**Kick-off: Newtonian telescope tube, 150 mm f/5**

Amateur astronomers who already own a mount want one tube for both visual use and photography. We will sell it without a mount, at 3,000 a year.

**Optics.** 150 mm aperture and 750 mm focal length. A camera must get full light over the middle 15 mm of its picture.

**Carrying and mounting.** At most 800 mm long with its cover on, and at most 7 kg ready to use. It must fit saddles for the common narrow dovetail, 44 mm wide with 75° flanks. Owners change cameras, so the tube must shift at least 100 mm along the mount to balance, and turn to any angle. They also want a 1/4-20 thread on top for a second camera.

**Eyepieces and cameras.** Barrels are 50.8 mm and 31.75 mm. Cameras have the sensor 55 mm behind their seating face. Eyepieces focus within 5 mm of their shoulder, either way. The focuser must hold a 15 N camera without slipping, wherever the tube points. It must have no play, and a bare hand must be able to set it finely enough for f/5.

**Aiming and alignment.** Include a removable finder that magnifies six times, with at least 25 mm clear aperture, on the common 32 mm finder foot. The owner must be able to realign both mirrors by half a degree either way with ordinary hand tools.

**Environment.** Outdoors at night, from -10 to 30 °C, often wet with dew, and carried by car.

**Our shop.** We are a light-metal instrument maker. We have no optical workshop, so glass comes in finished. Bench staff assemble with hand tools, so nothing may depend on hand fitting.

---

**What f/5 asks of the tube**

At f/5 the focus is sharp over about ±2 × 0.00055 × 5² = ±0.03 mm. That figure governs the focuser. The other hard case is a 15 N camera hanging at the focus, pulling in any direction as the tube swings round the sky.

**Where to put the focus**

The primary is a bought 152 mm parabola. I fold the light 500 mm in front of it, which puts the focus 250 mm from the tube's axis.

For a 15 mm picture, the beam at the fold is 15 + (152 - 15)/3 = 60.7 mm wide. A 63 mm flat covers it. A 50 mm flat would shade less, but it is narrower than even the on-axis beam of 50.7 mm. The 63 mm flat blocks (63/152)² = 17% of the light, and I accept that for the camera's sake.

A camera needs the focuser's face at 195 mm from the axis. A 2 inch eyepiece needs it as far out as 255 mm. One 60 mm stroke would cover both, but the drawtube would be 15 mm longer and would stand in the incoming light with a camera fitted. I choose a 45 mm stroke and a loose 35 mm extension. The face travels from 176 to 221 mm for cameras, and from 211 to 256 mm with the extension.

**A thin steel shell between two stiff ends**

The shell is 0.61 mm steel sheet, 179 mm across and 665 mm long. It weighs 0.373 m² × 0.61 mm × 7850 kg/m³ = 1.8 kg. Aluminium at 1.2 mm would save about 0.6 kg. However, over the 500 mm between the mirrors it would move by 0.12 mm for each 10 °C, against 0.06 mm for steel. The mass limit leaves room for steel.

The holes are laser-cut in the flat sheet, which is then rolled, seam welded and painted matt black inside. Die-cast A380 end rings hold the thin edges round. Three screws fix each one. The rear screws run into nuts welded to the shell, because no spanner reaches behind the rear cell.

**Focusing without backlash**

A rack and pinion is the usual drive. Its tooth clearance is easily larger than our 0.03 mm, and it shows whenever the load reverses. I use a friction drive instead. A 3.98 mm stainless shaft presses on a flat of the drawtube and seats it against four 684 ball bearings. One turn moves the tube π × 3.98 = 12.5 mm, so 0.03 mm of focus is about 0.3 mm at the rim of a 41 mm knob.

A leaf spring behind an acetal pad presses the shaft, with an estimated 350 N. A shoulder on the tension screw lands on the body, so the owner cannot overload the spring. At a friction of 0.15 the drive holds 350 × 0.15 = 53 N, less the moving parts' own weight. A separate lock screw helps with heavy cameras.

The bearing rows are 28 mm apart. The lower row carries 350 × 11.5/28 = 144 N. A 15 N camera levers off 15 × 107/28 = 57 N, or 81 N in the worst diagonal direction, so all four bearings stay loaded.

Body and base are sawn from extruded 6063 sections and then bored and milled. A separate grooved collar joins them. The drawtube is turned from 6061 and hard anodised, because the bearings roll on it.

**Holding two mirrors so that hands can aim them**

The primary lies on three cork pads in a die-cast carrier. Three M5 thumbscrews pull the carrier against springs, and three M4 screws lock it. Rubber clips keep the glass from falling forward.

The flat is bonded to a holder that hangs in four stainless vanes. A single arm would need a thick section, which shades more. Vanes in tension can be 0.46 mm thick. They are drawn to about 40 N at the works, and their nuts are thread-locked. One centre screw pulls the holder against three tilt screws.

**Balance and the mount**

Screwing the dovetail straight to the shell would be simpler, but the tube could then neither slide nor turn. Two hinged, felt-lined rings hold it instead, 198 mm apart on a cast bar. Each closes with a swing bolt and a hand knob, so the tube lifts out without loose parts. The ring halves and the bar are die-cast with cored backs and draft, which 3,000 sets a year can support. Threads are cut afterwards.

**The finder**

A 150 mm objective and a 25 mm eyepiece give six times. The finder tube pivots in an O-ring and is held at the rear by two aiming screws against a spring plunger. Its cast bracket slides into an extruded shoe.

**Bought parts**

These are the mirrors, lenses, reticle, bearings, O-ring, spring pins, hexagon and weld nuts, and standard screws, including the mirror thumbscrews.

**Order of assembly**

1. Bolt the lower rings to the bar, then fit felt and swing bolts.
2. Put the collar in the focuser base, then screw the base and the finder shoe to the shell.
3. Build the spider with the flat, put it in from the front, tighten its nuts evenly, and add the front ring.
4. Build the focuser on the bench, set it on its collar, and fit clamp and adapter.
5. Build the primary, carrier and rear cell as one unit and screw it on.
6. Lay the tube in the rings, close them, add the finder, and align the mirrors.

**Check against the brief**

- **Aperture and focal length:** met, 500 + 250 = 750 mm with a 152 mm mirror. Three 24 mm wide clips cover 3 mm of its edge, and the four 6 mm studs that hold the vanes shade a little more.
- **Full light over 15 mm:** met, a 63 mm flat for a 60.7 mm beam. Racked fully in, the drawtube stands 11 mm into the incoming light. With a 55 mm camera in focus it is clear.
- **Length:** met, 690 mm over the end rings and 699 mm with the cap, of 800 mm allowed.
- **Mass:** met by estimate, between 5.5 and 6 kg with the cap and extension, against 7 kg.
- **Saddle:** met for saddles shorter than 112 mm, the length of the rail between the bar's feet. Longer ones don't fit, so the rail must grow or the brief must allow that limit. The rail is 43.5 mm wide with 75° flanks.
- **Balance:** met, about 267 mm of slide between stops where 100 mm is asked, and any angle over about 245 mm of it. In the last 20 mm toward the rear, a focus knob can meet the bar or the front hinged ring's lug as the tube turns.
- **Top thread:** met, one 1/4-20 in each ring.
- **Barrels:** met, 0.1 mm clearance on both.
- **Reach:** met for cameras, which have 19 mm of travel left inward. Not shown for 2 inch eyepieces: they have only 1 mm in hand at the outer end, and a focal length 1% too long takes 7.5 mm. The extension must be longer, or the mirror ordered to a closer tolerance.
- **Holding 15 N:** to be tested, since the friction is assumed. If piece scatter lowers the spring force to about 217 N, the drive still holds about 29 N.
- **No play:** met by estimate at the nominal spring force. At the low end of the scatter only a tenth is left, and wear and creep of the pad, still to be worked out, could use it up. A leaf spring 10 mm wide at its ends and 16 mm at its knee would press with 250 N, but with only 155 N at the low end, and a 12 N camera could then lift one lower bearing. Ours is 14 and 22.4 mm wide. It presses with 350 N, or 217 N at the low end, and a 15 N camera asks for 81 × 28/11.5 = 197 N. The two set screws beside its pocket stand at 35° to clear it. The price is the load on the bearings, which is the focuser's weak spot. An upper one carries 350 × 16.5/28 × 0.71 = 146 N from the spring and up to 15 × 135/28 = 72 N from the camera. Together that is about the static rating of so small a bearing, and a spring stiffer than nominal goes beyond it. Larger bearings must go in before release, sized for the focus lock's force as well. Whether the bearings still roll smoothly after long use is to be tested.
- **Fine setting by hand:** to be tested. The strong spring makes the knob stiffer: at a friction of 0.25 in the pad it takes 350 × 0.25 × 2/20.5 = 8.5 N at the rim, before the camera's weight.
- **Finder:** met, six times. The 32 mm lens is stopped to about 28 mm by the mouth of its tube, above the 25 mm needed. The 32 mm foot slides out once its thumbscrew is eased.
- **Alignment:** met. Half a degree takes 0.9 mm at a primary screw, which has 4 mm inward and, by its spring, 22 - 16 = 6 mm outward. The flat's centre screw has room for nearly 3°.
- **Cold and dew:** to be tested. Most outside metal is painted, anodised, plated or stainless. The blackened steel screws and the spring-steel pins in the rings are where rust would start, so they must change to stainless. Carrying by car is open too: the shock on the flat's bond and the mirror clips has to be worked out.
- **Hand assembly:** to be tested. Screws set the vanes and both mirrors, so no piece should need filing or shims.

Two cautions go in the handbook. The focus lock also loads the upper bearings, so it should only be made snug. The vane nuts must not be forced with pliers, because they would dimple the shell.

The swing bolts are another thin margin. A hard 2 Nm on the knob brings the bolt to about 190 MPa at its cross hole, close to the yield of soft 304, so it is turned from cold-drawn bar, which yields later. It still needs a torque test.

design.py (build123d, millimetres) builds the pieces and their assembly, and ends with product, the parts list, where each made piece names the folder of its shop programs. Its other words: bodies: what moves as one, the first standing still; joins: how the copies of a body hold; joints: a tree, each at 0 in the pose drawn; stops: copies that meet at the end of a range; couples: gears, screws, belts and cables; followers: pushed along until they touch; springs: their two ends; order: each copy with the way it comes from, and how far; show: about six seconds of the product at work; stands: false if it is held, hung or bolted down; mounted: what a wall, door or bench holds; beside: lies by the product; tube: a soft hose that may be pinched shut; carries: the load of its use; yearly: how many are made in a year; spec: the ratings, loads, sizes and flows of such a product; turn: leaves its place by turning. Part 1 of 2:

FILE: design.py
"""Newtonian optical tube, 150 mm f/5. The tube lies along +y, its mouth at y = 0; angles about it run from the top toward +x."""
from math import cos, pi, radians, sin, sqrt, tan

from build123d import *


AXIS, LENGTH = 120, 690  # height of the tube's axis; length over the end rings
PITCH, FINE = {3: 0.5, 4: 0.7, 5: 0.8, 6: 1}, 0.75
CLEAR = {3: 3.4, 4: 4.5, 5: 5.5, 6: 6.6}
EDGE, RELIEF, WALL, DRAFT = 0.5, 1.3, 3.5, 2  # turned chamfers, thread reliefs, die-cast walls and their draft

# Shell and end rings
SHELL_R, SHELL_T = 89.5, 0.61
RIM_R, SEAT_R, MOUTH_R, FRONT_L, LIP = 94, 89.7, 87.8, 19, 3
CELL_L, CELL_SEAT, CELL_HOLE, WEB_Z, WEB_T, SKIRT_T, VENT_D = 35, 13, 4.8, 14, 3.5, 3, 70
CELL_Y = LENGTH - CELL_L
SHELL_L = CELL_Y + CELL_SEAT - LIP
RIM_ANGLES, FRONT_SCREW, CELL_SCREW = (35, 155, 275), 11, 6
SEAT_LEAD = 0.8  # chamfer that leads the shell into each end ring

# Primary mirror and its carrier
MIRROR_D, MIRROR_T, FOCAL, CORK_D, CORK_T, CORK_R = 152, 18, 750, 14, 2, 50
CARRIER_Y, CARRIER_BORE, BOSS_D, BOSS_H, RIB_H, ADJUST_R, LOCK_BOSS = 635, 80, 10, 14, 8.5, 66, 3.5
POST_R, POST_T, POST_H, CLIP_W, CLIP_SPAN, CLIP_LIP, PLATE_T, PLATE_R = 81, 7, 7, 24, 14, 3, 1.21, 1.5
CLIP_H, LOBE_R = CORK_T + MIRROR_T - POST_H + CLIP_LIP, POST_R + POST_T / 2 + 1
ADJUST_H, TAKE_UP, BUFFER_D, BUFFER_ANGLE = 18, 4, 5, 12  # a buffer beside each screw lands on the rear cell after the take-up, with the tip 5.5 short of the glass
CELL_SPRING = dict(wire=1.1, outer=10, active_coils=5, free_length=22, fitted_length=CELL_Y + WEB_Z - CARRIER_Y - ADJUST_H)

# Spider and secondary mirror
HUB_Y, HUB_D, HUB_L, HUB_FLAT, HUB_LIP, WELL_D, WELL_H = 31, 46, 21, 21.8, 3.8, 19, 11
TILT_R, TILT_WELL, TILT_SEAT, TILT_L = 16, (8.5, 5.5), 3.5, 30
VANE_Y, VANE_W, VANE_END, VANE_TAB, VANE_BEND, TAB_SCREW, TAB_SPAN = 43, 16, 73.5, 8, 0.5, 4.3, 8
VANE_T = 0.46  # the stock gauge nearest 0.5
VANE_CORNERS, VANE_HOLE, TAB_THREAD, HUB_BORE, NUT_THREAD, HOLDER_THREAD = (3, 1), 2.2, 5.5, 7, 10, 15
TAB_SIDES = (-1, 1, 1, -1)  # each tab points away from the nearest tilt screw
STUD_R, STUD_D, STUD_BODY, STUD_THREAD, STUD_SLOT, STUD_PIN = 66, 6, 14, 7.5, (0.6, 8.5), 4
NUT_D, NUT_H, SLEEVE_NUT = 11, 13, (6.5, 7)  # the spider is centred and drawn taut at the works; thread lock then keeps fingers from turning the nuts either way
FLAT_D, FLAT_T, FLAT_OFFSET, HOLDER_D = 63, 10, 3, 41.275
HOLDER_Y = HUB_Y + TILT_SEAT + TILT_L
HUB_SPRING = dict(wire=1, outer=11, active_coils=4, free_length=20, fitted_length=HOLDER_Y - HUB_Y - HUB_L)

# Focuser; its heights count from the tube's axis
FOCUS_Y, FOCUS_ANGLE, STROKE = 117, 45, 45
HOLDER_L = FOCUS_Y - FLAT_T * sqrt(2) - HOLDER_Y
BASE_W, BASE_L, BASE_TOP, BASE_SCREW, BASE_ANGLE, BASE_SEAT, OPENING = 85, 90, 100, 36, 20, 99.5, 64
COLLAR_D, COLLAR_BORE, COLLAR_L, COLLAR_GRIP, COLLAR_GROOVE, FLANK = 66, 60, 18, 5, (3.5, 63), 1.2
GRUB_R = COLLAR_GROOVE[1] / 2 + 0.38 * 4 - FLANK  # the set screws' chamfers ride up the grooves' 45 degree flanks and draw the body down on the base
BODY_R, BODY_H, BODY_BORE, BODY_EDGE, NOSE_X, NOSE_W, BODY_SCREWS = 39.5, 50, 59.2, 0.8, 42, 28, (-35, 35, 180)
DRAW_D, DRAW_BORE, DRAW_L, DRAW_FLAT, TRACK, DRAW_THREAD, DRAW_OUT = 58, 51.4, STROKE + 40, 28, 28.6, (55, 7), 1
ROLLER, ROLLER_ANGLES, ROLLER_ROWS, CHANNEL_D, CHANNEL_R = (4, 9, 4), (135, -135), (115, 143), 9.525, 33.6  # 684 bearings
ROLLER_R = TRACK + ROLLER[1] / 2
AXLE, AXLE_SLOT, SPACER = ((3.98, 13), (5.98, 10)), (0.8, 1.2), (5.7, 4)  # each pin slips through its bearing and screws the inner ring against a spacer
AXLE_WELL, AXLE_MOUTH, AXLE_SEAT, SPACER_SEAT, AXLE_THREAD = 6.35, 13, 6, 5.8, 6.5
STOP_ANGLE, STOP_Z, STOP_TIP, STOP_SLOT = -155, 124, 27.2, (4.763, 26.6)
SHAFT_D, SHAFT_L, SHAFT_Z, SHAFT_FLAT, SPOT_Y, SPOT_D = 3.98, 97, 131.5, (1.6, 9), 22.5, 9.525
SHAFT_X = DRAW_FLAT + SHAFT_D / 2
PAD_HOLE, PAD_X, PAD_BACK, PAD_GROOVE, PAD_L = 7, 30.6, 33.5, 4.04, 43  # the pad is the shaft's bearing; its ends lie 1 inside the body, clear of the knobs
PAD = (1.5, 0), (2.6, 1), (3.47, PAD_BACK - PAD_X), (2.8, 4.7)  # half of its section: the crests hold it along the stroke and let it float onto the drawtube
POCKET_D, POCKET_BACK, POCKET_TOP = 12.7, 36.5, 147.5
LEAF_W, LEAF_KNEE_W = 14, 22.4  # across its ends, and across the knee, where it is bent hardest
LEAF_T, LEAF_R, LEAF_Z, LEAF_ANGLE, LEAF_FREE = 0.76, 3.1, (120, 132.5), 9, 6  # flattened by its 6 degrees it presses the pad with 350 N
LEAF_BACK = PAD_BACK + LEAF_T
LEAF_LEG = (POCKET_BACK - LEAF_BACK) / sin(radians(LEAF_ANGLE))
TENSION_Z, LOCK_Z = 123, 142
KNOB, KNOB_PLAY, KNOB_BORE, KNOB_SCREW, DISH = ((8.5, 17), (14, 16), (41, 9.5)), 0.2, 27.5, 21.5, (35, 14, 3)
CLAMP_Z, CLAMP, CLAMP_SCREW = BASE_TOP + BODY_H + DRAW_OUT, ((61, 13), (65, 13)), (170, 20)
CLAMP_L = CLAMP[0][1] + CLAMP[1][1]
BARREL_2, BARREL_125, BARREL_PLAY = 50.8, 31.75, 0.1  # 2 inch and 1.25 inch eyepiece barrels
ADAPTER_D, ADAPTER_H, ADAPTER_IN, ADAPTER_SCREW = 54, 14, 20, (130, 8)
BAND_W, BAND_T, BAND_ARC, BAND_FREE, BAND_GROOVE = 8, 0.46, 330, -15, (8.4, 0.5)  # rolled 15 degrees more open than it sits, so it springs out into its groove

# The focus is 250 from the axis: the clamp reaches 176 to 221 for cameras, and with the extension 211 to 256 for eyepieces (225 to 270 with the adapter)
EXTENSION_D, EXTENSION_L, EXTENSION_BORE, EXTENSION_DEPTH = 62, 35, 47, 32
CAP_R, CAP_T, CAP_RIM, CAP_PLUG, CAP_SKIRT = 92, 1.6, 9, 6, 87.2  # the plug ends short of the front ring's nuts
CAP_RIBS, CAP_RIB, CAP_LEAD = 6, (87.1, 1.2, 0.9), (0.25, 2)  # the ribs stand 0.5 over the mouth and spring the skirt in

# Thumbscrews: thread, shank length, head diameter and height
# Heads, knobs and thumb nuts are knurled on the lathe and drawn smooth
THUMB, LOCK_THUMB, SHOE_THUMB, AIM_THUMB = (4, 13, 8.5, 9.5), (4, 20, 8.5, 9.5), (4, 10, 12, 10), (4, 14, 7, 11)
TENSION_THUMB, TENSION_NECK = (4, NOSE_X - LEAF_BACK, *THUMB[2:]), (6, 7)  # the neck lands on the body, so no hand can bend the leaf further

# Finder, 6 x 30
FINDER_ANGLE, FINDER_R, FINDER_Y = -12.5, 191, 12
FOOT_R, FOOT_Y, FOOT_L, FOOT_W, FOOT_H, FOOT_FLANK = 100, 108, 46, 32, 8, 60  # the common 32 mm finder dovetail
FOOT_LEAD = (2.5, 30)  # length and angle of the nose that finds the shoe
SHOE_L, SHOE_W, SHOE_PLAY, SHOE_FLOOR, SHOE_RIB, SHOE_SCREWS, SHOE_LOCK, SHOE_BOSS = 56, 42, 0.8, 5, 12, (10, FOOT_L + 3.5), 28, (7.5, 20)
STALK_Y, STALK_W, STALK_L = 134, 12, 24
SLEEVE_Y, SLEEVE_L, SLEEVE_D, SLEEVE_BORE, AIM_Y, AIM_BOSS, AIM_ANGLES, PLUNGER_ANGLE = 103, 54, 38, 33, 145, 21.5, (0, 270), 135
SHIELD_D, SHIELD_L, LENS, LENS_Z, LENS_RING, LOCK_RING = 36.5, 24, (32, 5), 12, (33, 30, 3.5), (36, 4.5)
SCOPE_Y, SCOPE_D, SCOPE_BORE, SCOPE_MOUTH, SCOPE_L, SCOPE_THREAD = 32, 30, 25.4, (27.4, 22), 133, 12
ORING, ORING_Y, ORING_GROOVE, ORING_LAND, SLEEVE_SEAT, LEAD_IN = (28, 2.5), 109, (3.3, 28.7), (32.6, 8), 11, 2.5
EYE_D, EYE_L, EYE_THREAD = 27, 48, (26, 6)
EYE_RING, EYE_STOP, EYE_LENS, RETICLE, RETICLE_Z = (20, 16, 4), 16, (19, 15), (19, 1.5), 15.5
NOTCH = (1.587, 1)  # for a lens spanner
PLUNGER, PLUNGER_PIN = ((6, 4.5), (8, 18)), ((3, 9), (4.8, 1.2))  # pin
PLUNGER_BORES = (3.2, 22.5), (5, 17), (6, 7)
PLUNGER_SPRING = dict(wire=0.7, outer=4.7, active_coils=6, free_length=12.8, fitted_length=9.3)

# Tube rings and dovetail bar
BAR_Y, RING_SPAN, RING_IN, RING_OUT, RING_W, RING_DRAFT, SPLIT = 327, 198, 91.2, 98, 27, 1, 5
RING_FOOT, RING_PAD, PHOTO_THREAD = (44, 110), (50, 104), (6.35, 1.27)  # width and distance from the axis; 1/4-20 camera thread
LUG_X, LUG_T, LUG_W, FORK, BOLT_X, BOLT_D, BOLT_L, BOLT_TAIL, BOLT_THREAD, PIVOT_D = 121, 9, 18, (107, 6), 113.5, 5.4, 43, 4, 21, 2.5
LUG_ROOT = 3  # radius where the lower lug, which is solid, leaves the band
HINGE_X, KNUCKLE_R, TONGUE, HINGE_D, PIN_PLAY = -105, 6, 7, 4, 0.2
RING_KNOB, RING_KNOB_THREAD = ((16, 18), (17.5, 5.5), (22, 6.5)), 22
FELT_T, FELT_W, FELT_ARC = 2, 22, 172  # free thickness, which the shell presses in by 0.3
BAR_L, BAR_W, BAR_FLANK, BAR_PAD, BAR_H, BAR_RAIL, BAR_LIFT = 228, 44, 75, 10, 20, 112, 5  # the common narrow 44 mm mount dovetail
BAR_RAMP, BAR_NOTCH, BAR_HOLES, BAR_FLOOR = (74, 83.5), (10, 2), 35, 3.8

UP, DOWN = (Align.CENTER, Align.CENTER, Align.MIN), (Align.CENTER, Align.CENTER, Align.MAX)
ALONG = Location(Plane((0, 0, 0), x_dir=(0, 0, 1), z_dir=(0, 1, 0)))
CUT = Mode.SUBTRACT


def slope(angle):
    return tan(radians(angle))


def radial(y, angle, r=0):
    """A place on the tube whose z points away from the axis."""
    return Pos(0, y, AXIS) * Rot(0, angle, 0) * Pos(0, 0, r)


def axial(y, angle=0, r=0):
    """A place in the tube whose z points to the rear and whose x points along the angle."""
    return radial(y, angle, r) * ALONG


def side(angle, r, z):
    """A place on the side of a round piece, its z pointing outward."""
    return Rot(0, 0, angle) * Pos(r, 0, z) * Rot(0, 90, 0)


def level(builder, z):
    """The flat face at the height z."""
    return builder.faces().filter_by(Plane.XY).filter_by_position(Axis.Z, z - 0.01, z + 0.01)[0]


def stair(steps, z):
    corners = []
    for d, length in steps:
        corners += [Vector(d / 2, z), Vector(d / 2, z := z + length)]
    return corners


def turned(outside, inside=(), z=0, edge=EDGE):
    """Revolves steps of (diameter, length), from z upward, and chamfers their corners."""
    corners = stair(outside, z) + stair(inside or [(0, sum(length for _, length in outside))], z)[::-1]
    sharp = [b for a, b, c in zip(corners[-1:] + corners, corners, corners[1:] + corners)
             if b.X and (b - a).cross(c - b).Z > 0 and min((b - a).length, (c - b).length) > 2.2 * edge]
    with BuildSketch(Plane.XZ) as section:
        Polygon(*corners, align=None)
        if edge:
            chamfer([v for v in section.vertices() if Vector(v) in sharp], edge)
    revolve(section.sketch, Axis.Z)


def groove(d0, d1, z, width):
    with BuildSketch(Plane.XY.offset(z)) as ring:
        Circle(max(d0, d1) / 2)
        Circle(min(d0, d1) / 2, mode=CUT)
    extrude(ring.sketch, width, mode=CUT)


def relief(d, pitch, z):
    groove(d - 1.4 * pitch, d + 0.1, z, RELIEF)


def drilled(places, d, depth):
    """Flat-ended holes that run into the piece from each place."""
    with Locations(*places):
        Cylinder(d / 2, depth, align=DOWN, mode=CUT)


def tapped(places, d, depth):
    """Blind threads, each with its core hole two pitches deeper and the drill's point under it."""
    core, floor = d - PITCH[d], depth + 2 * PITCH[d]
    drilled(places, d, depth)
    drilled(places, core, floor)
    with Locations(*after(places, -floor)):
        Cone(0, core / 2, core / 2 / slope(59), align=DOWN, mode=CUT)


def cored(place, width, length, depth, boss=0):
    """A drafted pocket that runs into a casting from the place; it may leave a boss in its middle."""
    with BuildPart() as room:
        with BuildSketch():
            RectangleRounded(width, length, 2.5)
            if boss:
                Circle(boss / 2, mode=CUT)
        extrude(amount=-depth, taper=DRAFT)
        fillet(room.edges().group_by(Axis.Z)[0], 0.8)
    add(place * room.part, mode=CUT)


def wedge(plane, width, z0, z1, angle, length=300):
    """A bar that is width wide at z0 and narrows toward z1 by the angle on each side."""
    less = abs(z1 - z0) * slope(angle)
    with BuildPart() as bar:
        with BuildSketch(plane):
            Polygon((-width / 2, z0), (width / 2, z0), (width / 2 - less, z1), (less - width / 2, z1), align=None)
        extrude(amount=length / 2, both=True)
    return bar.part


# Where holes and fasteners sit, in the coordinates of the piece that has them
ADJUSTERS = [Rot(0, 0, a) * Pos(ADJUST_R, 0) for a in (60, 180, 300)]
LOCKS = [Rot(0, 0, a) * Pos(ADJUST_R, 0) for a in (0, 120, 240)]
BUFFERS = [Rot(0, 0, BUFFER_ANGLE) * place for place in ADJUSTERS]
POSTS = [Rot(0, 0, a) * Pos(POST_R, 0, -POST_H) * Rot(180, 0, 0) for a in (0, 120, 240)]
CLIP_HOLES = [Pos(0, way * CLIP_SPAN / 2) for way in (-1, 1)]
FRONT_HOLES = [side(a, RIM_R, FRONT_SCREW) for a in RIM_ANGLES]
CELL_HOLES = [side(a, RIM_R, CELL_SCREW) for a in RIM_ANGLES]
TILTS = [Rot(0, 0, a) * Pos(TILT_R, 0) * Rot(180, 0, 0) for a in (60, 180, 300)]
VANES = [Rot(0, 0, 90 * k) * Pos(0, 0, VANE_Y - HUB_Y) * Rot(90 - 90 * way, 0, 0) for k, way in enumerate(TAB_SIDES)]
TAB_HOLES = [Pos(HUB_FLAT, TAB_SCREW, way * TAB_SPAN / 2) * Rot(0, 90, 0) for way in (-1, 1)]
STUD_HOLE = Pos(0, STUD_D / 2, STUD_PIN) * Rot(-90, 0, 0)
BASE_HOLES = [Pos(0, y * BASE_SCREW) * Rot(0, x * BASE_ANGLE, 0) * Pos(0, 0, BASE_SEAT) for x in (-1, 1) for y in (-1, 1)]
BASE_GRUBS = [side(a, GRUB_R, BASE_TOP - COLLAR_GRIP) for a in (-90, 90)]
BODY_GRUBS = [side(a, GRUB_R, BASE_TOP + COLLAR_GRIP) for a in BODY_SCREWS]
AXLES = [Rot(0, 0, a) * Pos(ROLLER_R, 0, z) * Rot(-90 if a > 0 else 90, 0, 0) for a in ROLLER_ANGLES for z in ROLLER_ROWS]
SPACER_SEATS = [axle * Pos(0, 0, -ROLLER[2] / 2 - SPACER[1]) for axle in AXLES]
SPOTS, PAD_MOUTHS = ([Pos(x, way * SPOT_Y, SHAFT_Z) * Rot(-90 * way, 0, 0) for way in (-1, 1)] for x in (SHAFT_X, PAD_X))
NOSE_HOLES = [side(0, NOSE_X, z) for z in (TENSION_Z, LOCK_Z)]
LEAF_HOLE = (LOCK_Z - LEAF_Z[1] - LEAF_T / 2 * sin(radians(LEAF_ANGLE))) / cos(radians(LEAF_ANGLE))  # from the knee; the lock screw passes through, and keeps the leaf in
STOP = side(STOP_ANGLE, STOP_TIP, STOP_Z)
SLOT_L = STROKE + 5
SLOT = side(STOP_ANGLE, STOP_SLOT[1], STOP_Z - CLAMP_Z - (STROKE - DRAW_OUT) - 2 + SLOT_L / 2)  # its lower end meets the M4 stop screw
KNOB_GRUB = side(0, SHAFT_FLAT[0], KNOB_SCREW)
CLAMP_HOLE = side(CLAMP_SCREW[0], (BARREL_2 + BARREL_PLAY) / 2 + BAND_T, CLAMP_SCREW[1])
EXTENSION_HOLE = Pos(0, 0, EXTENSION_L - CLAMP_L) * CLAMP_HOLE
ADAPTER_HOLE = side(ADAPTER_SCREW[0], (BARREL_125 + BARREL_PLAY) / 2 + BAND_T, ADAPTER_SCREW[1])
FOOT_TOP = FOOT_W - 2 * FOOT_H / slope(FOOT_FLANK)
SHOE_HOLE = Pos((FOOT_W + FOOT_TOP) / 4, SHOE_LOCK, FOOT_H / 2) * Rot(0, FOOT_FLANK, 0)
SHOE_SEATS = [Pos(0, y, z) for y, z in zip(SHOE_SCREWS, (-6, 0))]  # the rear screw's head stands proud as the foot's stop
SLEEVE = Pos(0, SLEEVE_Y - FOOT_Y, FINDER_R - FOOT_R) * ALONG
AIMS = [SLEEVE * side(a, AIM_BOSS, AIM_Y - SLEEVE_Y) for a in (*AIM_ANGLES, PLUNGER_ANGLE)]
HINGE = Pos(HINGE_X, -LUG_W / 2, 0) * Rot(90, 0, 0)
PIVOT = Pos(BOLT_X, -LUG_W / 2, -SPLIT - LUG_T / 2) * Rot(90, 0, 0)
# Diameter, angle and y of each hole in the shell
SHELL_HOLES = ([(CLEAR[4], a, y) for y in (FRONT_SCREW, CELL_Y + CELL_SCREW) for a in RIM_ANGLES]
               + [(SLEEVE_NUT[0] + 0.5, FOCUS_ANGLE + 90 * k, VANE_Y) for k in range(4)]
               + [(CLEAR[4], FOCUS_ANGLE + x * BASE_ANGLE, FOCUS_Y + y * BASE_SCREW) for x in (-1, 1) for y in (-1, 1)]
               + [(CLEAR[4], FINDER_ANGLE, FOOT_Y + y) for y in SHOE_SCREWS])


def after(places, z):
    """The places, moved along their own z."""
    return [place * Pos(0, 0, z) for place in places]


def make_shell():
    with BuildPart() as p:
        turned([(2 * SHELL_R, SHELL_L)], [(2 * (SHELL_R - SHELL_T), SHELL_L)], edge=0)
        for d, angle, y in [*SHELL_HOLES, (OPENING, FOCUS_ANGLE, FOCUS_Y)]:
            drilled([side(angle, SHELL_R + 1, y - LIP)], d, 15)
    return p.part


def shell_seat(mouth, depth):
    drilled([mouth], 2 * SEAT_R, depth)
    with Locations(mouth):
        Cone(SEAT_R, SEAT_R + SEAT_LEAD, SEAT_LEAD, align=DOWN, mode=CUT)


def front_ring_casting():
    with BuildPart() as p:
        with BuildSketch(Plane.XZ) as s:
            Polygon((MOUTH_R - 0.2, 0), (RIM_R - FRONT_L * slope(1), 0), (RIM_R, FRONT_L), (SEAT_R - 0.3, FRONT_L),
                    (SEAT_R - 0.8, LIP + 0.4), (MOUTH_R, LIP + 0.4), align=None)
            fillet(s.vertices().group_by(Axis.Y)[0].sort_by(Axis.X)[-1], 1.5)
        revolve(axis=Axis.Z)
    return p.part


def make_front_ring():
    with BuildPart() as p:
        add(front_ring_casting())
        shell_seat(Pos(0, 0, FRONT_L), FRONT_L - LIP)
        drilled(FRONT_HOLES, CLEAR[4], 6)
    return p.part


def rear_cell_casting():
    back, end_r = WEB_Z + WEB_T, RIM_R - CELL_L * slope(1)
    with BuildPart() as p:
        with BuildSketch(Plane.XZ) as s:
            Polygon((SEAT_R - 0.3, 0), (RIM_R, 0), (end_r, CELL_L), (end_r - SKIRT_T, CELL_L), (end_r - SKIRT_T - 0.6, back), (VENT_D / 2 + 0.2, back),
                    (VENT_D / 2, WEB_Z), (MOUTH_R - 2.5, WEB_Z), (MOUTH_R - 1, CELL_SEAT - 0.4), (SEAT_R - 0.8, CELL_SEAT - 0.4), align=None)
            fillet([v for v in s.vertices() if v.Y > WEB_Z and v.X > VENT_D], 1.2)
        revolve(axis=Axis.Z)
        with BuildSketch(Plane.XY.offset(back)):  # bosses and ribs
            with Locations(*LOCKS):
                Circle(BOSS_D / 2)
            with PolarLocations((VENT_D / 2 + end_r - SKIRT_T) / 2, 6, 30):
                SlotOverall(end_r - VENT_D / 2 - 3 * SKIRT_T, SKIRT_T)
        extrude(amount=LOCK_BOSS, taper=2 * DRAFT)
        fillet([e for e in level(p, back).edges() if e.length < VENT_D], 0.8)
    return p.part

def make_rear_cell():
    with BuildPart() as p:
        add(rear_cell_casting())
        shell_seat(Rot(180, 0, 0), CELL_SEAT)
        drilled(CELL_HOLES, CELL_HOLE, 6)
        drilled(after(ADJUSTERS, CELL_L), 6, CELL_L)
        drilled(after(LOCKS, CELL_L), 4, CELL_L)
    return p.part

def carrier_casting():
    with BuildPart() as p:
        with BuildSketch():
            Circle(MIRROR_D / 2)
            with PolarLocations(LOBE_R - POST_T, 3):
                RectangleRounded(2 * POST_T, CLIP_W + 2, 3)
            Circle(CARRIER_BORE / 2, mode=CUT)
        extrude(amount=WALL, taper=DRAFT)
        with BuildSketch():
            with PolarLocations(POST_R, 3):
                RectangleRounded(POST_T, CLIP_W, 2)
        extrude(amount=-POST_H, taper=DRAFT)
        fillet([e for wire in level(p, 0).inner_wires() for e in wire.edges() if e.length < CLIP_W], 0.8)
        with BuildSketch(Plane.XZ):  # a ring rib carries the push of the lock screws to the collimation screws
            with Locations((ADJUST_R, WALL)):
                Trapezoid(WALL + 0.3, RIB_H, 90 - DRAFT, align=(Align.CENTER, Align.MIN))
        revolve(axis=Axis.Z)
        for places, d, height in ((ADJUSTERS, BOSS_D, ADJUST_H), (LOCKS, BOSS_D, BOSS_H), (BUFFERS, BUFFER_D, CELL_Y + WEB_Z - CARRIER_Y - TAKE_UP)):
            with Locations(*places):
                Cone(d / 2 + height * slope(DRAFT), d / 2, height, align=UP)
        fillet([e for e in p.edges().filter_by_position(Axis.Z, WALL - 0.01, WALL + 0.01) if abs((e @ 0.5).length - ADJUST_R) < BOSS_D * 0.7], 0.8)
        with Locations(*ADJUSTERS):
            Cone(1.95, 1.4, ADJUST_H, align=UP, mode=CUT)
        with Locations(*LOCKS):
            Cone(2.5, 2, BOSS_H - WALL, align=UP, mode=CUT)
    return p.part


def make_carrier():
    with BuildPart() as p:
        add(carrier_casting())
        drilled(after(ADJUSTERS, ADJUST_H), 5, ADJUST_H)
        drilled([post * hole for post in POSTS for hole in CLIP_HOLES], 3, POST_H + WALL)
    return p.part


def make_clip():
    face = MIRROR_D / 2 - POST_R
    with BuildPart() as p:
        with BuildSketch(Plane.XZ):
            Polygon((face, 0), (POST_T / 2, 0), (POST_T / 2, CLIP_H), (face - CLIP_LIP, CLIP_H), (face - CLIP_LIP, CLIP_H - CLIP_LIP),
                    (face, CLIP_H - CLIP_LIP), align=None)
        extrude(amount=CLIP_W / 2, both=True)
        drilled(after(CLIP_HOLES, CLIP_H), CLEAR[3], CLIP_H)
    return p.part


def make_clip_plate():
    with BuildPart() as p:
        with BuildSketch():
            with Locations((-1.5, 0)):
                RectangleRounded(POST_T + 4, CLIP_W, PLATE_R)
            with Locations(*CLIP_HOLES):
                Circle(CLEAR[3] / 2, mode=CUT)
        extrude(amount=PLATE_T)
    return p.part


def make_disc(d, thickness):
    with BuildPart() as p:
        Cylinder(d / 2, thickness, align=UP)
    return p.part


def make_spring(wire, outer, fitted_length, **_):
    with BuildPart() as p:
        turned([(outer, fitted_length)], [(outer - 2 * wire, fitted_length)], edge=0)
    return p.part


def make_hub():
    with BuildPart() as p:
        turned([(HUB_D, HUB_L)], [(WELL_D, WELL_H), (0, HUB_L - WELL_H)])
        drilled([Pos(0, 0, HUB_L)], HUB_BORE, HUB_L)
        with Locations(Pos(0, 0, HUB_LIP)), PolarLocations(HUB_FLAT + 2, 4):  # flats for the vanes' tabs
            Box(4, HUB_D, HUB_L, align=UP, mode=CUT)
        drilled(TILTS, *TILT_WELL)
        drilled(TILTS, 4, HUB_L)
        tapped([vane * hole for vane in VANES for hole in TAB_HOLES], 3, TAB_THREAD)
    return p.part


def make_vane():
    with BuildPart() as p:
        with BuildSketch(Plane.XY.offset(-VANE_W / 2)) as s:
            Polygon((HUB_FLAT, -VANE_T / 2), (VANE_END, -VANE_T / 2), (VANE_END, VANE_T / 2), (HUB_FLAT + VANE_T, VANE_T / 2),
                    (HUB_FLAT + VANE_T, VANE_TAB), (HUB_FLAT, VANE_TAB), align=None)
            fillet(s.vertices().sort_by_distance((HUB_FLAT + VANE_T, VANE_T, 0))[0], VANE_BEND)
            fillet(s.vertices().sort_by_distance((HUB_FLAT, -VANE_T, 0))[0], VANE_BEND + VANE_T)
        extrude(amount=VANE_W)
        fillet(p.edges().filter_by(Axis.Y).group_by(Axis.X)[-1], VANE_CORNERS[0])
        fillet(p.edges().filter_by(Axis.X).group_by(Axis.Y)[-1], VANE_CORNERS[1])
        drilled(after(TAB_HOLES, VANE_T), CLEAR[3], VANE_T)
        drilled([side(0, STUD_R, 0) * STUD_HOLE], VANE_HOLE, STUD_D)
    return p.part


def make_vane_stud():
    with BuildPart() as p:
        turned([(STUD_D, STUD_BODY), (4, STUD_THREAD)], edge=0.4)
        relief(4, PITCH[4], STUD_BODY)
        Box(STUD_D, *STUD_SLOT, align=UP, mode=CUT)
        drilled([STUD_HOLE], 2, STUD_D)
    return p.part


def make_vane_nut():
    with BuildPart() as p:
        turned([SLEEVE_NUT, (NUT_D, NUT_H)], z=-SLEEVE_NUT[1])
        tapped([Pos(0, 0, -SLEEVE_NUT[1]) * Rot(180, 0, 0)], 4, NUT_THREAD)
    return p.part


def make_holder():
    with BuildPart() as p:
        turned([(HOLDER_D, HOLDER_L + HOLDER_D)])
        split(bisect_by=Plane((0, 0, HOLDER_L), z_dir=(1, 0, 1)), keep=Keep.BOTTOM)
        tapped([Rot(180, 0, 0)], 6, HOLDER_THREAD)
    return p.part


def base_section():
    with BuildSketch() as s:
        with Locations((0, BASE_TOP / 2)):
            Rectangle(BASE_W, BASE_TOP)
        chamfer(s.vertices().group_by(Axis.Y)[-1], 1)
        Circle(SHELL_R, mode=CUT)
        chamfer(s.vertices().group_by(Axis.Y)[0], 1.5)
    return s.sketch


def make_focuser_base():
    with BuildPart() as p:
        with BuildSketch(Plane.XZ):
            add(base_section())
        extrude(amount=BASE_L / 2, both=True)
        drilled([Pos(0, 0, BASE_TOP)], COLLAR_D, BASE_TOP)
        drilled(after(BASE_HOLES, 15), 8, 15)
        drilled(BASE_HOLES, CLEAR[4], 15)
        drilled(after(BASE_GRUBS, 15), 4, 17)
    return p.part


def make_collar():
    width, root = COLLAR_GROOVE
    with BuildPart() as p:
        turned([(COLLAR_D - 0.08, COLLAR_L)], [(COLLAR_BORE, COLLAR_L)], z=-COLLAR_L / 2)
        with BuildSketch(Plane.XZ):
            with Locations((root / 2, COLLAR_GRIP + FLANK)):
                Polygon((0, 0), (0, -width), (2, -width), (2, 2), align=None)
            mirror(about=Plane.XZ)
        revolve(axis=Axis.Z, mode=CUT)
    return p.part


def body_section():
    with BuildSketch() as s:
        Circle(BODY_R)
        flank = BODY_R * sqrt(0.5)
        Polygon((flank, -flank), (NOSE_X, -NOSE_W / 2), (NOSE_X, NOSE_W / 2), (flank, flank), align=None)
        fillet(s.vertices().group_by(Axis.X)[-1], 2)
        Circle(BODY_BORE / 2, mode=CUT)
    return s.sketch


CHANNEL_TOP = ROLLER_ROWS[1] + ROLLER[1] / 2 + 0.5


def make_focuser_body():
    with BuildPart() as p:
        with BuildSketch(Plane.XY.offset(BASE_TOP)):
            add(body_section())
        extrude(amount=BODY_H)
        chamfer(level(p, BASE_TOP + BODY_H).outer_wire().edges(), BODY_EDGE)
        drilled([Pos(0, 0, BASE_TOP + COLLAR_L / 2 + 0.5)], COLLAR_D, COLLAR_L)  # seat for the collar
        with BuildSketch(Plane.XY.offset(BASE_TOP)):  # pocket for the leaf spring
            with Locations((POCKET_BACK - POCKET_D, 0)):
                RectangleRounded(2 * POCKET_D, LEAF_W + POCKET_D, POCKET_D / 2)
        extrude(amount=POCKET_TOP - BASE_TOP, mode=CUT)
        with BuildSketch(Plane.XY.offset(BASE_TOP)):  # channels for the rollers, open to the bore
            with Locations(*[Rot(0, 0, a) * Pos(CHANNEL_R - CHANNEL_D / 2, 0) for a in ROLLER_ANGLES]):
                SlotCenterToCenter(CHANNEL_D, CHANNEL_D)
        extrude(amount=CHANNEL_TOP - BASE_TOP, mode=CUT)
        with BuildSketch(*[Plane(mouth) for mouth in after(AXLES, AXLE_MOUTH)]):  # a notch gives each pin's hole a square start
            with Locations((AXLE_WELL / 2, 0)):
                SlotCenterToCenter(AXLE_WELL, AXLE_WELL)
        extrude(amount=AXLE_MOUTH, mode=CUT)
        drilled(after(AXLES, AXLE_MOUTH), AXLE_SEAT, AXLE_MOUTH)
        drilled(AXLES, SPACER_SEAT, ROLLER[2] / 2 + SPACER[1])
        tapped(SPACER_SEATS, ROLLER[0], AXLE_THREAD)
        drilled(after(SPOTS, 15), SPOT_D, 15)
        drilled(PAD_MOUTHS[:1], PAD_HOLE, 2 * SPOT_Y)
        drilled(NOSE_HOLES, 4, 7)
        drilled(after([STOP, *BODY_GRUBS], 15), 4, 15)
    return p.part


def make_axle():
    with BuildPart() as p:
        turned(AXLE, z=-AXLE[0][1], edge=0.4)
        with Locations((0, 0, AXLE[1][1])):
            Box(AXLE[1][0], *AXLE_SLOT, align=DOWN, mode=CUT)
    return p.part


def make_spacer():
    with BuildPart() as p:
        turned([SPACER], edge=0.25)
        Hole((ROLLER[0] + 0.1) / 2)
    return p.part


def make_drawtube():
    thread, length = DRAW_THREAD
    with BuildPart() as p:
        turned([(DRAW_D, DRAW_L), (thread, length)], [(DRAW_BORE, DRAW_L + length)], z=-DRAW_L)
        relief(thread, FINE, 0)
        with Locations(Pos(DRAW_FLAT + 2, 0), *[Rot(0, 0, a) * Pos(TRACK + 2, 0) for a in ROLLER_ANGLES]):
            Box(4, DRAW_D, DRAW_L, align=DOWN, mode=CUT)
        with BuildSketch(Plane(SLOT)):  # slot for the stop screw
            SlotOverall(SLOT_L, STOP_SLOT[0])
        extrude(amount=3, mode=CUT)
    return p.part


def make_pad():
    """Lies with its back on z = 0; the shaft runs along y in its groove."""
    with BuildPart() as p:
        with BuildSketch(Plane.XZ):
            Polygon(*PAD, *[(-x, z) for x, z in PAD[::-1]], align=None)
            with Locations((0, PAD_BACK - DRAW_FLAT - SHAFT_D + PAD_GROOVE)):
                SlotOverall(2 * PAD_GROOVE, PAD_GROOVE, rotation=90, mode=CUT)
        extrude(amount=PAD_L / 2, both=True)
    return p.part


def make_leaf():
    """The tension screw bears on its straight leg, and the tip of the other on the pocket's wall."""
    knee = Pos(LEAF_BACK, 0, LEAF_Z[1]) * Rot(0, LEAF_ANGLE, 0)
    tip, across = Vector(POCKET_BACK, LEAF_Z[1] + LEAF_LEG * cos(radians(LEAF_ANGLE))), Vector(-LEAF_T, 0).rotate(Axis.Z, -LEAF_ANGLE)
    inner, outer = Vector(LEAF_BACK, LEAF_Z[1]), Vector(PAD_BACK, LEAF_Z[1] + LEAF_T * slope(LEAF_ANGLE / 2))
    with BuildPart() as p:
        with BuildSketch(Plane.XZ) as s:
            Polygon((PAD_BACK, LEAF_Z[0]), (LEAF_BACK, LEAF_Z[0]), inner, tip, tip + across, outer, align=None)
            fillet(s.vertices().sort_by_distance(inner)[0], LEAF_R)
            fillet(s.vertices().sort_by_distance(outer)[0], LEAF_R + LEAF_T)
        extrude(amount=LEAF_KNEE_W / 2, both=True)
        with BuildSketch(Plane.YZ):
            half = (LEAF_W / 2, LEAF_Z[0]), (LEAF_KNEE_W / 2, LEAF_Z[1]), (LEAF_W / 2, (tip + across).Y)
            Polygon(*half, *[(-y, z) for y, z in half[::-1]], align=None)
        extrude(amount=NOSE_X, mode=Mode.INTERSECT)
        drilled([knee * side(0, 0, LEAF_HOLE)], CLEAR[4], LEAF_T)
    return p.part


def make_shaft():
    with BuildPart() as p:
        Cylinder(SHAFT_D / 2, SHAFT_L)
        with Locations(*[(SHAFT_FLAT[0] + 1, 0, way * (SHAFT_L - SHAFT_FLAT[1]) / 2) for way in (-1, 1)]):
            Box(2, SHAFT_D, SHAFT_FLAT[1], mode=CUT)
    return p.part


def make_focus_knob():
    top, (rim, floor, depth) = sum(length for _, length in KNOB), DISH
    with BuildPart() as p:
        turned(KNOB)
        with BuildSketch(Plane.XZ):
            with BuildLine():
                Polyline((rim / 2, top), (0, top), (0, top - depth), (floor / 2, top - depth))
                TangentArc((floor / 2, top - depth), (rim / 2, top), tangent=(1, 0))
            make_face()
        revolve(axis=Axis.Z, mode=CUT)
        with Locations(Rot(180, 0, 0)):
            CounterSinkHole(2, 2.4, KNOB_BORE, 90)
        drilled(after([KNOB_GRUB], 6), 3, 6.5)
    return p.part


def band_groove(bore, z):
    width, depth = BAND_GROOVE
    groove(bore - 1, bore + 2 * depth, z - width / 2, width)


def make_clamp():
    (thread, length), bore = DRAW_THREAD, BARREL_2 + BARREL_PLAY
    with BuildPart() as p:
        turned(CLAMP, [(thread, length + 2), (bore, CLAMP_L - length - 2)])
        groove(bore, thread + 0.3, length + 2 - RELIEF, RELIEF)
        band_groove(bore, CLAMP_SCREW[1])
        for k in range(6):
            groove(CLAMP[1][0] - 0.8, CLAMP[1][0] + 1, CLAMP[0][1] + 1.5 + 1.6 * k, 0.8)
        drilled(after([CLAMP_HOLE], 8), 4, 9)
    return p.part


def make_adapter():
    bore = BARREL_125 + BARREL_PLAY
    with BuildPart() as p:
        turned([(BARREL_2, ADAPTER_IN), (ADAPTER_D, ADAPTER_H)], [(45, 12), (bore, ADAPTER_IN + ADAPTER_H - 12)], z=-ADAPTER_IN)
        band_groove(bore, ADAPTER_SCREW[1])
        for z in (1.2, 3.2):
            groove(ADAPTER_D - 1.2, ADAPTER_D + 1, z, 0.8)
        drilled(after([ADAPTER_HOLE], 12), 4, 13)
    return p.part


def make_extension():
    bore = BARREL_2 + BARREL_PLAY
    with BuildPart() as p:
        turned([(BARREL_2, ADAPTER_IN), (EXTENSION_D, EXTENSION_L)], [(EXTENSION_BORE, ADAPTER_IN + EXTENSION_L - EXTENSION_DEPTH), (bore, EXTENSION_DEPTH)], z=-ADAPTER_IN)
        band_groove(bore, EXTENSION_HOLE.position.Z)
        drilled(after([EXTENSION_HOLE], 8), 4, 9)
    return p.part


def make_cap():
    """Lies on its face. The rim rests on the front ring, and the skirt's ribs grip in its mouth."""
    (r, root, top), (tip, lead), height = CAP_RIB, CAP_LEAD, CAP_RIM + CAP_PLUG
    with BuildPart() as p:
        Cone(CAP_R, CAP_R - CAP_T * slope(1), CAP_T, align=UP)
        with BuildSketch(Plane.XZ):
            for outside, high in ((CAP_R, CAP_RIM), (CAP_SKIRT, height)):
                with Locations((outside, 0)):
                    Trapezoid(CAP_T, high, 89, align=(Align.MAX, Align.MIN))
        revolve(axis=Axis.Z)
        with PolarLocations(r, CAP_RIBS):
            Cone(root, top, height - lead - 0.5, align=UP)
            with Locations((0, 0, height - lead - 0.5)):
                Cone(top, tip, lead, align=UP)
    return p.part


def make_band(r, thickness, width, arc):
    """A curved strip whose middle lies on +x: a clamp band, or a felt liner."""
    with BuildPart() as p:
        with BuildSketch(Plane.XZ.rotated((0, 0, -arc / 2))):
            with Locations((r + thickness / 2, 0)):
                Rectangle(thickness, width)
        revolve(axis=Axis.Z, revolution_arc=arc)
    return p.part


def make_clamp_band(barrel):
    return make_band((barrel + BARREL_PLAY) / 2, BAND_T, BAND_W, BAND_ARC)


def make_felt():
    return make_band(RING_IN - FELT_T, FELT_T, FELT_W, FELT_ARC)


def make_thumbscrew(d, length, head, height, *neck):
    """Its tip stands on z = 0."""
    with BuildPart() as p:
        turned([(d, length), *neck, (head, height)], edge=0.12 * d)
        relief(d, PITCH[d], length - RELIEF)
    return p.part


def shoe_section():
    with BuildSketch() as s:
        Polygon((-SHOE_W / 2, -20), (SHOE_W / 2, -20), (SHOE_W / 2, 0), (SHOE_W / 2 - FOOT_H / slope(FOOT_FLANK), FOOT_H),
                (FOOT_H / slope(FOOT_FLANK) - SHOE_W / 2, FOOT_H), (-SHOE_W / 2, 0), align=None)
        with Locations(Pos(SHOE_HOLE.position.X, FOOT_H / 2) * Rot(0, 0, 90 - FOOT_FLANK)):
            Rectangle(SHOE_BOSS[0], 10, align=(Align.MIN, Align.CENTER))
        with Locations((SHOE_PLAY / 2, 0)):
            Trapezoid(FOOT_W + SHOE_PLAY, 2 * FOOT_H, FOOT_FLANK, align=(Align.CENTER, Align.MIN), mode=CUT)
        with Locations(*[(way * SHOE_RIB, -SHOE_FLOOR) for way in (-1, 1)]):
            RectangleRounded(SHOE_RIB, 20, 1.5, align=(Align.CENTER, Align.MAX), mode=CUT)
        with Locations((0, -FOOT_R)):
            Circle(SHELL_R, mode=CUT)
    return s.sketch


SHOE_WALL = (SHOE_W - FOOT_W) / 2 * sin(radians(FOOT_FLANK))

def make_shoe():
    with BuildPart() as p:
        with BuildSketch(Plane.XZ):
            add(shoe_section())
        extrude(amount=-SHOE_L)
        with Locations(*[SHOE_HOLE * Pos(0, way * (SHOE_BOSS[1] + SHOE_L) / 2, SHOE_WALL) for way in (-1, 1)]):
            Box(20, SHOE_L, 10, align=UP, mode=CUT)
        drilled(after([SHOE_HOLE], SHOE_BOSS[0]), 4, SHOE_BOSS[0])
        drilled([Pos(0, SHOE_SCREWS[0])], 8.5, -SHOE_SEATS[0].position.Z)
        drilled(SHOE_SEATS, CLEAR[4], 12)
    return p.part

def bracket_casting():
    high = FINDER_R - FOOT_R
    with BuildPart() as p:
        with BuildSketch(Plane.XZ):
            Polygon((-FOOT_W / 2, 0), (FOOT_W / 2, 0), (FOOT_TOP / 2, FOOT_H), (0, FOOT_H + 0.4), (-FOOT_TOP / 2, FOOT_H), align=None)
        extrude(amount=FOOT_LEAD[0] - FOOT_L)
        extrude(p.faces().sort_by(Axis.Y)[-1], FOOT_LEAD[0], taper=FOOT_LEAD[1])
        with Locations((0, FOOT_L / 2)):
            add(sum((wedge(Plane.YX, FOOT_L, 0, way * FOOT_W, 1.5) for way in (-1, 1)), Part()), mode=Mode.INTERSECT)
        with BuildSketch(Plane.XY.offset(FOOT_H - 1)) as s:
            with Locations((0, STALK_Y - FOOT_Y)):
                Polygon(*[(x * STALK_W / 2, y * (STALK_L / 2 - abs(x) * 0.3)) for x, y in ((0, -1), (1, -1), (1, 1), (0, 1), (-1, 1), (-1, -1))], align=None)
            fillet([v for v in s.vertices() if abs(v.X) > 1], 1.5)
        extrude(amount=high - FOOT_H)
        with Locations(SLEEVE):
            Cylinder(SLEEVE_D / 2, SLEEVE_L, align=UP)
        for place, (top, flare, depth) in zip(AIMS, ((5.5, 10, 5), (5.5, 10, 5), (4.2, 47, 6))):
            with Locations(place):
                Cone(top + depth * slope(flare), top, depth, align=DOWN)
        with Locations(SLEEVE):
            Cone(SLEEVE_BORE / 2 - 0.5, SLEEVE_BORE / 2 - 0.3, SLEEVE_SEAT, align=UP, mode=CUT)
            Cone(SLEEVE_BORE / 2 + 0.6, SLEEVE_BORE / 2 - 0.5, LEAD_IN, align=UP, mode=CUT)
        with Locations(SLEEVE * Pos(0, 0, SLEEVE_SEAT)):
            Cone(SLEEVE_BORE / 2 + 0.1, SLEEVE_BORE / 2 + 0.8, SLEEVE_L - SLEEVE_SEAT, align=UP, mode=CUT)
        cored(Pos(0, STALK_Y - FOOT_Y, (high - SLEEVE_D / 2 + FOOT_H) / 2) * side(180, STALK_W / 2, 0), high - SLEEVE_D / 2 - FOOT_H - 3, STALK_L - 6, STALK_W - 3)
        cored(Pos(0, FOOT_L / 2) * Rot(180, 0, 0), FOOT_TOP - 2, FOOT_L - 7, FOOT_H - 3)
    return p.part


def make_bracket():
    with BuildPart() as p:
        add(bracket_casting())
        drilled(after([SLEEVE], SLEEVE_SEAT), SLEEVE_BORE, SLEEVE_SEAT)
        for place, d in zip(AIMS, (AIM_THUMB[0], AIM_THUMB[0], PLUNGER[0][0])):
            drilled([place], d, 7)
    return p.part


def make_finder_tube():
    (thread, length), (width, root), front = EYE_THREAD, ORING_GROOVE, ORING_Y - SCOPE_Y - ORING_LAND[1] / 2
    with BuildPart() as p:
        turned([(SCOPE_D, front), ORING_LAND, (SCOPE_D, SCOPE_L - front - ORING_LAND[1])],
               [SCOPE_MOUTH, (SCOPE_BORE, SCOPE_L - SCOPE_MOUTH[1] - length - 2), (thread, length + 2)])
        groove(root, SLEEVE_BORE, ORING_Y - SCOPE_Y - width / 2, width)
    return p.part


def make_dew_shield():
    with BuildPart() as p:
        turned([(SHIELD_D, SHIELD_L)], [(LENS_RING[0], LENS_Z + 0.5), (LENS_RING[0] - FINE, LENS[1] - 0.5), (SCOPE_D, SHIELD_L - LENS_Z - LENS[1])])
    return p.part


def make_lock_ring():
    with BuildPart() as p:
        turned([LOCK_RING], [(SCOPE_D, LOCK_RING[1])])
    return p.part


def make_retainer(d, bore, length):
    """A threaded ring with two notches for a lens spanner."""
    with BuildPart() as p:
        turned([(d, length)], [(bore, length)], edge=0.4)
        Box(d, *NOTCH, align=UP, mode=CUT)
    return p.part


def make_eyepiece():
    (thread, length), (ring, _, ring_l) = EYE_THREAD, EYE_RING
    middle = length + EYE_L - RETICLE_Z - RETICLE[1] - EYE_LENS[1] - ring_l
    with BuildPart() as p:
        turned([(thread, length), (EYE_D, EYE_L)], [(ring, RETICLE_Z + 0.2), (ring - FINE, RETICLE[1] - 0.2), (EYE_STOP, middle),
                                                    (ring - FINE, EYE_LENS[1] - 0.5), (ring, ring_l + 0.5)], edge=0.4)
        relief(thread, FINE, length - RELIEF)
    return p.part


def make_plunger_housing():
    (thread, length), (_, body) = PLUNGER
    with BuildPart() as p:
        turned(PLUNGER, z=-length, edge=0.4)
        relief(thread, FINE, -RELIEF)
        for d, depth in PLUNGER_BORES:
            drilled([Pos(0, 0, body)], d, depth)
    return p.part


def make_plunger_pin():
    with BuildPart() as p:
        turned(PLUNGER_PIN, edge=0.3)
    return p.part


def ring_outline(width, flat):
    """The band of a ring half with its flat, as it hangs below the tube."""
    with BuildSketch() as s:
        Circle(RING_OUT)
        with Locations((0, -flat)):
            Trapezoid(width, 25, 90 + DRAFT, align=(Align.CENTER, Align.MIN))
        fillet([v for v in s.vertices() if v.Y < 0 and abs(v.X) < width], 1)
        Circle(RING_IN, mode=CUT)
        split(bisect_by=Plane.XZ.offset(SPLIT))
    return s.sketch


def lug_outline(upper):
    """The lug for the swing bolt on one side, with a gusset on the upper half and a rounded root on the lower, and the hinge's knuckle on the other."""
    with BuildSketch() as s:
        Polygon((RING_IN, -SPLIT), (RING_IN, -SPLIT - LUG_T), (LUG_X - LUG_T * slope(DRAFT), -SPLIT - LUG_T), (LUG_X, -SPLIT), align=None)
        fillet(s.vertices().sort_by(Axis.X)[-2], 1.5)
        if upper:
            Polygon((RING_IN, -SPLIT - LUG_T), (RING_IN - 2, -36), (RING_OUT + 2, -SPLIT - LUG_T), align=None)
        else:
            low = SPLIT + LUG_T + LUG_ROOT
            centre = Vector(sqrt((RING_OUT + LUG_ROOT) ** 2 - low ** 2), -low)
            Polygon((RING_IN, -SPLIT - LUG_T), centre.normalized() * RING_IN, centre, centre + (0, LUG_ROOT), align=None)
            with Locations(centre):
                Circle(LUG_ROOT, mode=CUT)
        Polygon((HINGE_X - KNUCKLE_R * cos(radians(30)), -KNUCKLE_R / 2), (-RING_IN + 2, -36), (-RING_IN, -SPLIT), (-RING_OUT, -SPLIT),
                (HINGE_X + KNUCKLE_R * cos(radians(10)), KNUCKLE_R * sin(radians(10))), align=None)
        with Locations((HINGE_X, 0)):
            Circle(KNUCKLE_R)
        Circle(RING_IN + 1, mode=CUT)
    return s.sketch


def ring_casting(width, flat, upper):
    with BuildPart() as lugs:
        extrude(Plane.XZ * lug_outline(upper), LUG_W, both=True)
        add(wedge(Plane.YZ, LUG_W + 0.6, 10, -50, 1), mode=Mode.INTERSECT)
        with Locations((FORK[0] + 15, 0)):
            add(wedge(Plane.YZ, FORK[1] + 1, -20, 0, 1.5, 30), mode=CUT)
        if upper:
            with Locations(*[(HINGE_X, way * (TONGUE / 2 + 10)) for way in (-1, 1)]):
                add(wedge(Plane.YZ, 20 + 100 * slope(1), -50, 10, 1, 60), mode=CUT)
        else:
            with Locations((HINGE_X, 0)):
                add(wedge(Plane.YZ, TONGUE + 0.8 + 100 * slope(1), -50, 10, 1, 60), mode=CUT)
    with BuildPart() as p:
        extrude(Plane.XZ * ring_outline(width, flat), RING_W, both=True)
        add(wedge(Plane.YZ, RING_W, 0, -AXIS, RING_DRAFT), mode=Mode.INTERSECT)
        add(lugs.part)
        cored(Pos(0, 0, 4 - RING_IN), width - 6, RING_W - 9, flat - RING_IN + 4 - WALL, 11.5)  # under the felt
        if upper:
            cored(Pos(RING_OUT - 1, 0, -SPLIT), 7, LUG_W - 9, LUG_T - 2.5)  # under the gusset
        with Locations((0, 0, -flat)):
            Cone(2.25, 1.75, flat - RING_IN + 1, align=UP, mode=CUT)
    return p.part


def make_lower_ring():
    with BuildPart() as p:
        add(ring_casting(*RING_FOOT, False))
        drilled([Pos(0, 0, 1 - RING_IN)], 6, 25)
        drilled(after([HINGE], 1), HINGE_D, LUG_W + 2)
        drilled(after([PIVOT], 1), PIVOT_D, LUG_W + 2)
    return p.part


def make_upper_ring():
    with BuildPart() as p:
        add(ring_casting(*RING_PAD, True))
        drilled([Pos(0, 0, 1 - RING_IN)], PHOTO_THREAD[0], 25)
        drilled([HINGE], HINGE_D + PIN_PLAY, LUG_W)
    return p.part


def make_swing_bolt():
    with BuildPart() as p:
        turned([(BOLT_D, BOLT_L - BOLT_THREAD), (6, BOLT_THREAD)], z=-BOLT_TAIL)
        drilled([side(90, BOLT_D, 0)], PIVOT_D + PIN_PLAY, 2 * BOLT_D)
    return p.part


def make_ring_knob():
    with BuildPart() as p:
        turned(RING_KNOB)
        tapped([Rot(180, 0, 0)], 6, RING_KNOB_THREAD)
    return p.part


def bar_arch():
    return wedge(Plane.YZ, BAR_RAIL + 1, 0, BAR_LIFT, 5)


def bar_casting():
    (top, foot), end, rail = BAR_RAMP, BAR_L / 2, BAR_RAIL / 2
    with BuildPart() as rooms:  # cored out from below
        with BuildSketch(Plane.YZ):
            Polygon((rail + 3, 0), (end - 3, 0), (end - WALL, BAR_PAD - BAR_FLOOR), (foot - 2, BAR_PAD - BAR_FLOOR), (top - 2, BAR_H - WALL),
                    (rail + 3.6, BAR_H - WALL), align=None)
            mirror(about=Plane.YZ)
        extrude(amount=BAR_W, both=True)
        add(wedge(Plane.XZ, BAR_W - 2 * WALL, 0, BAR_H, DRAFT), mode=Mode.INTERSECT)
        fillet(rooms.edges().filter_by_position(Axis.Z, 1, BAR_H), 1)
    with BuildPart() as p:
        with BuildSketch(Plane.YZ):
            Polygon((0, 0), (end, 0), (end - 0.3, BAR_PAD), (foot, BAR_PAD), (top, BAR_H), (0, BAR_H), align=None)
            mirror(about=Plane.YZ)
        extrude(amount=BAR_W, both=True)
        add(wedge(Plane.XZ, BAR_W, 0, BAR_H, 1.5), mode=Mode.INTERSECT)
        add([bar_arch(), rooms.part], mode=CUT)
        for length, width in ((BAR_RAIL, BAR_W - 0.5), (BAR_NOTCH[0], BAR_W - 2 * BAR_NOTCH[1])):  # the flanks, and the notch for a safety screw
            add(wedge(Plane.YZ, length + 1, BAR_H + 1, BAR_LIFT, DRAFT, 2 * BAR_W) - wedge(Plane.XZ, width, BAR_LIFT, BAR_H + 1, 90 - BAR_FLANK), mode=CUT)
        for way in (-1, 1):
            cored(Pos(0, way * (rail + 1) / 2, BAR_LIFT) * Rot(180, 0, 0), BAR_W - 13, rail - 3, BAR_H - BAR_LIFT - WALL)
    return p.part


BAR_SCREWS = [Pos(0, way * RING_SPAN / 2, BAR_PAD - BAR_FLOOR) * Rot(180, 0, 0) for way in (-1, 1)]


def make_bar():
    with BuildPart() as p:
        add(bar_casting())
        drilled([Pos(0, way * span / 2, BAR_H) for way in (-1, 1) for span in (RING_SPAN, BAR_HOLES)], CLEAR[6], BAR_H)
    return p.part


# Bought pieces


def make_primary():
    sag = (MIRROR_D / 2) ** 2 / (4 * FOCAL)
    with BuildPart() as p:
        with BuildSketch(Plane.XZ):
            with BuildLine():
                Polyline((0, sag - MIRROR_T), (0, 0), (MIRROR_D / 2, 0), (MIRROR_D / 2, -MIRROR_T))
                TangentArc((0, sag - MIRROR_T), (MIRROR_D / 2, -MIRROR_T), tangent=(1, 0))
            make_face()
        revolve(axis=Axis.Z)
    return p.part


def make_secondary():
    face = Plane((0, 0, 0), z_dir=(1, 0, 1))
    with BuildPart() as p:
        with Locations((-FLAT_OFFSET, 0)):
            Cylinder(FLAT_D / 2, 2 * FLAT_D)
        split(bisect_by=face, keep=Keep.BOTTOM)
        split(bisect_by=face.offset(-FLAT_T))
    return p.part


HEADS = {"pan": {3: (5.6, 2.4), 4: (8, 3.1), 6: (12, 4.6)}, "button": {3: (5.2, 1.65)}, "cap": {3: (5.5, 3), 4: (7, 4), 6: (10, 6)}}
KEYS = {3: 2.5, 4: 3, 6: 5}


def socket(across, depth, z):
    with BuildSketch(Plane.XY.offset(z)) as s:
        RegularPolygon(across / 2, 6, major_radius=False)
    extrude(s.sketch, -depth, mode=CUT)


def make_screw(kind, d, length):
    head, height = HEADS[kind][d]
    with BuildPart() as p:
        turned([(d, length), (head, height)], z=-length, edge=0)
        fillet(p.edges().sort_by(Axis.Z)[-1], height * (0.1 if kind == "cap" else 0.6))
        chamfer(p.edges().sort_by(Axis.Z)[0], 0.1 * d)
        if kind == "button":
            Cylinder(1.15 * d, 0.6, align=UP)
        if kind == "pan":  # the cross recess as two slots
            with Locations((0, 0, height)), PolarLocations(0, 2, angular_range=180):
                Box(d * 1.1, d / 4, height * 0.6, align=DOWN, mode=CUT)
        else:
            socket(KEYS[d] - 0.5 * (kind == "button"), height * 0.55, height)
    return p.part


def make_grub(d, length):
    with BuildPart() as p:
        turned([(d, length)], z=-length, edge=0)
        chamfer(p.edges().sort_by(Axis.Z)[0], 0.12 * d)
        socket(d / 2, 0.39 * length, 0)
    return p.part


def make_nut(sides, height):
    with BuildPart() as p:
        with BuildSketch():
            RegularPolygon(3.5, sides, major_radius=False, rotation=45 * (sides == 4))
            Circle(2, mode=CUT)
        extrude(amount=height)
    return p.part
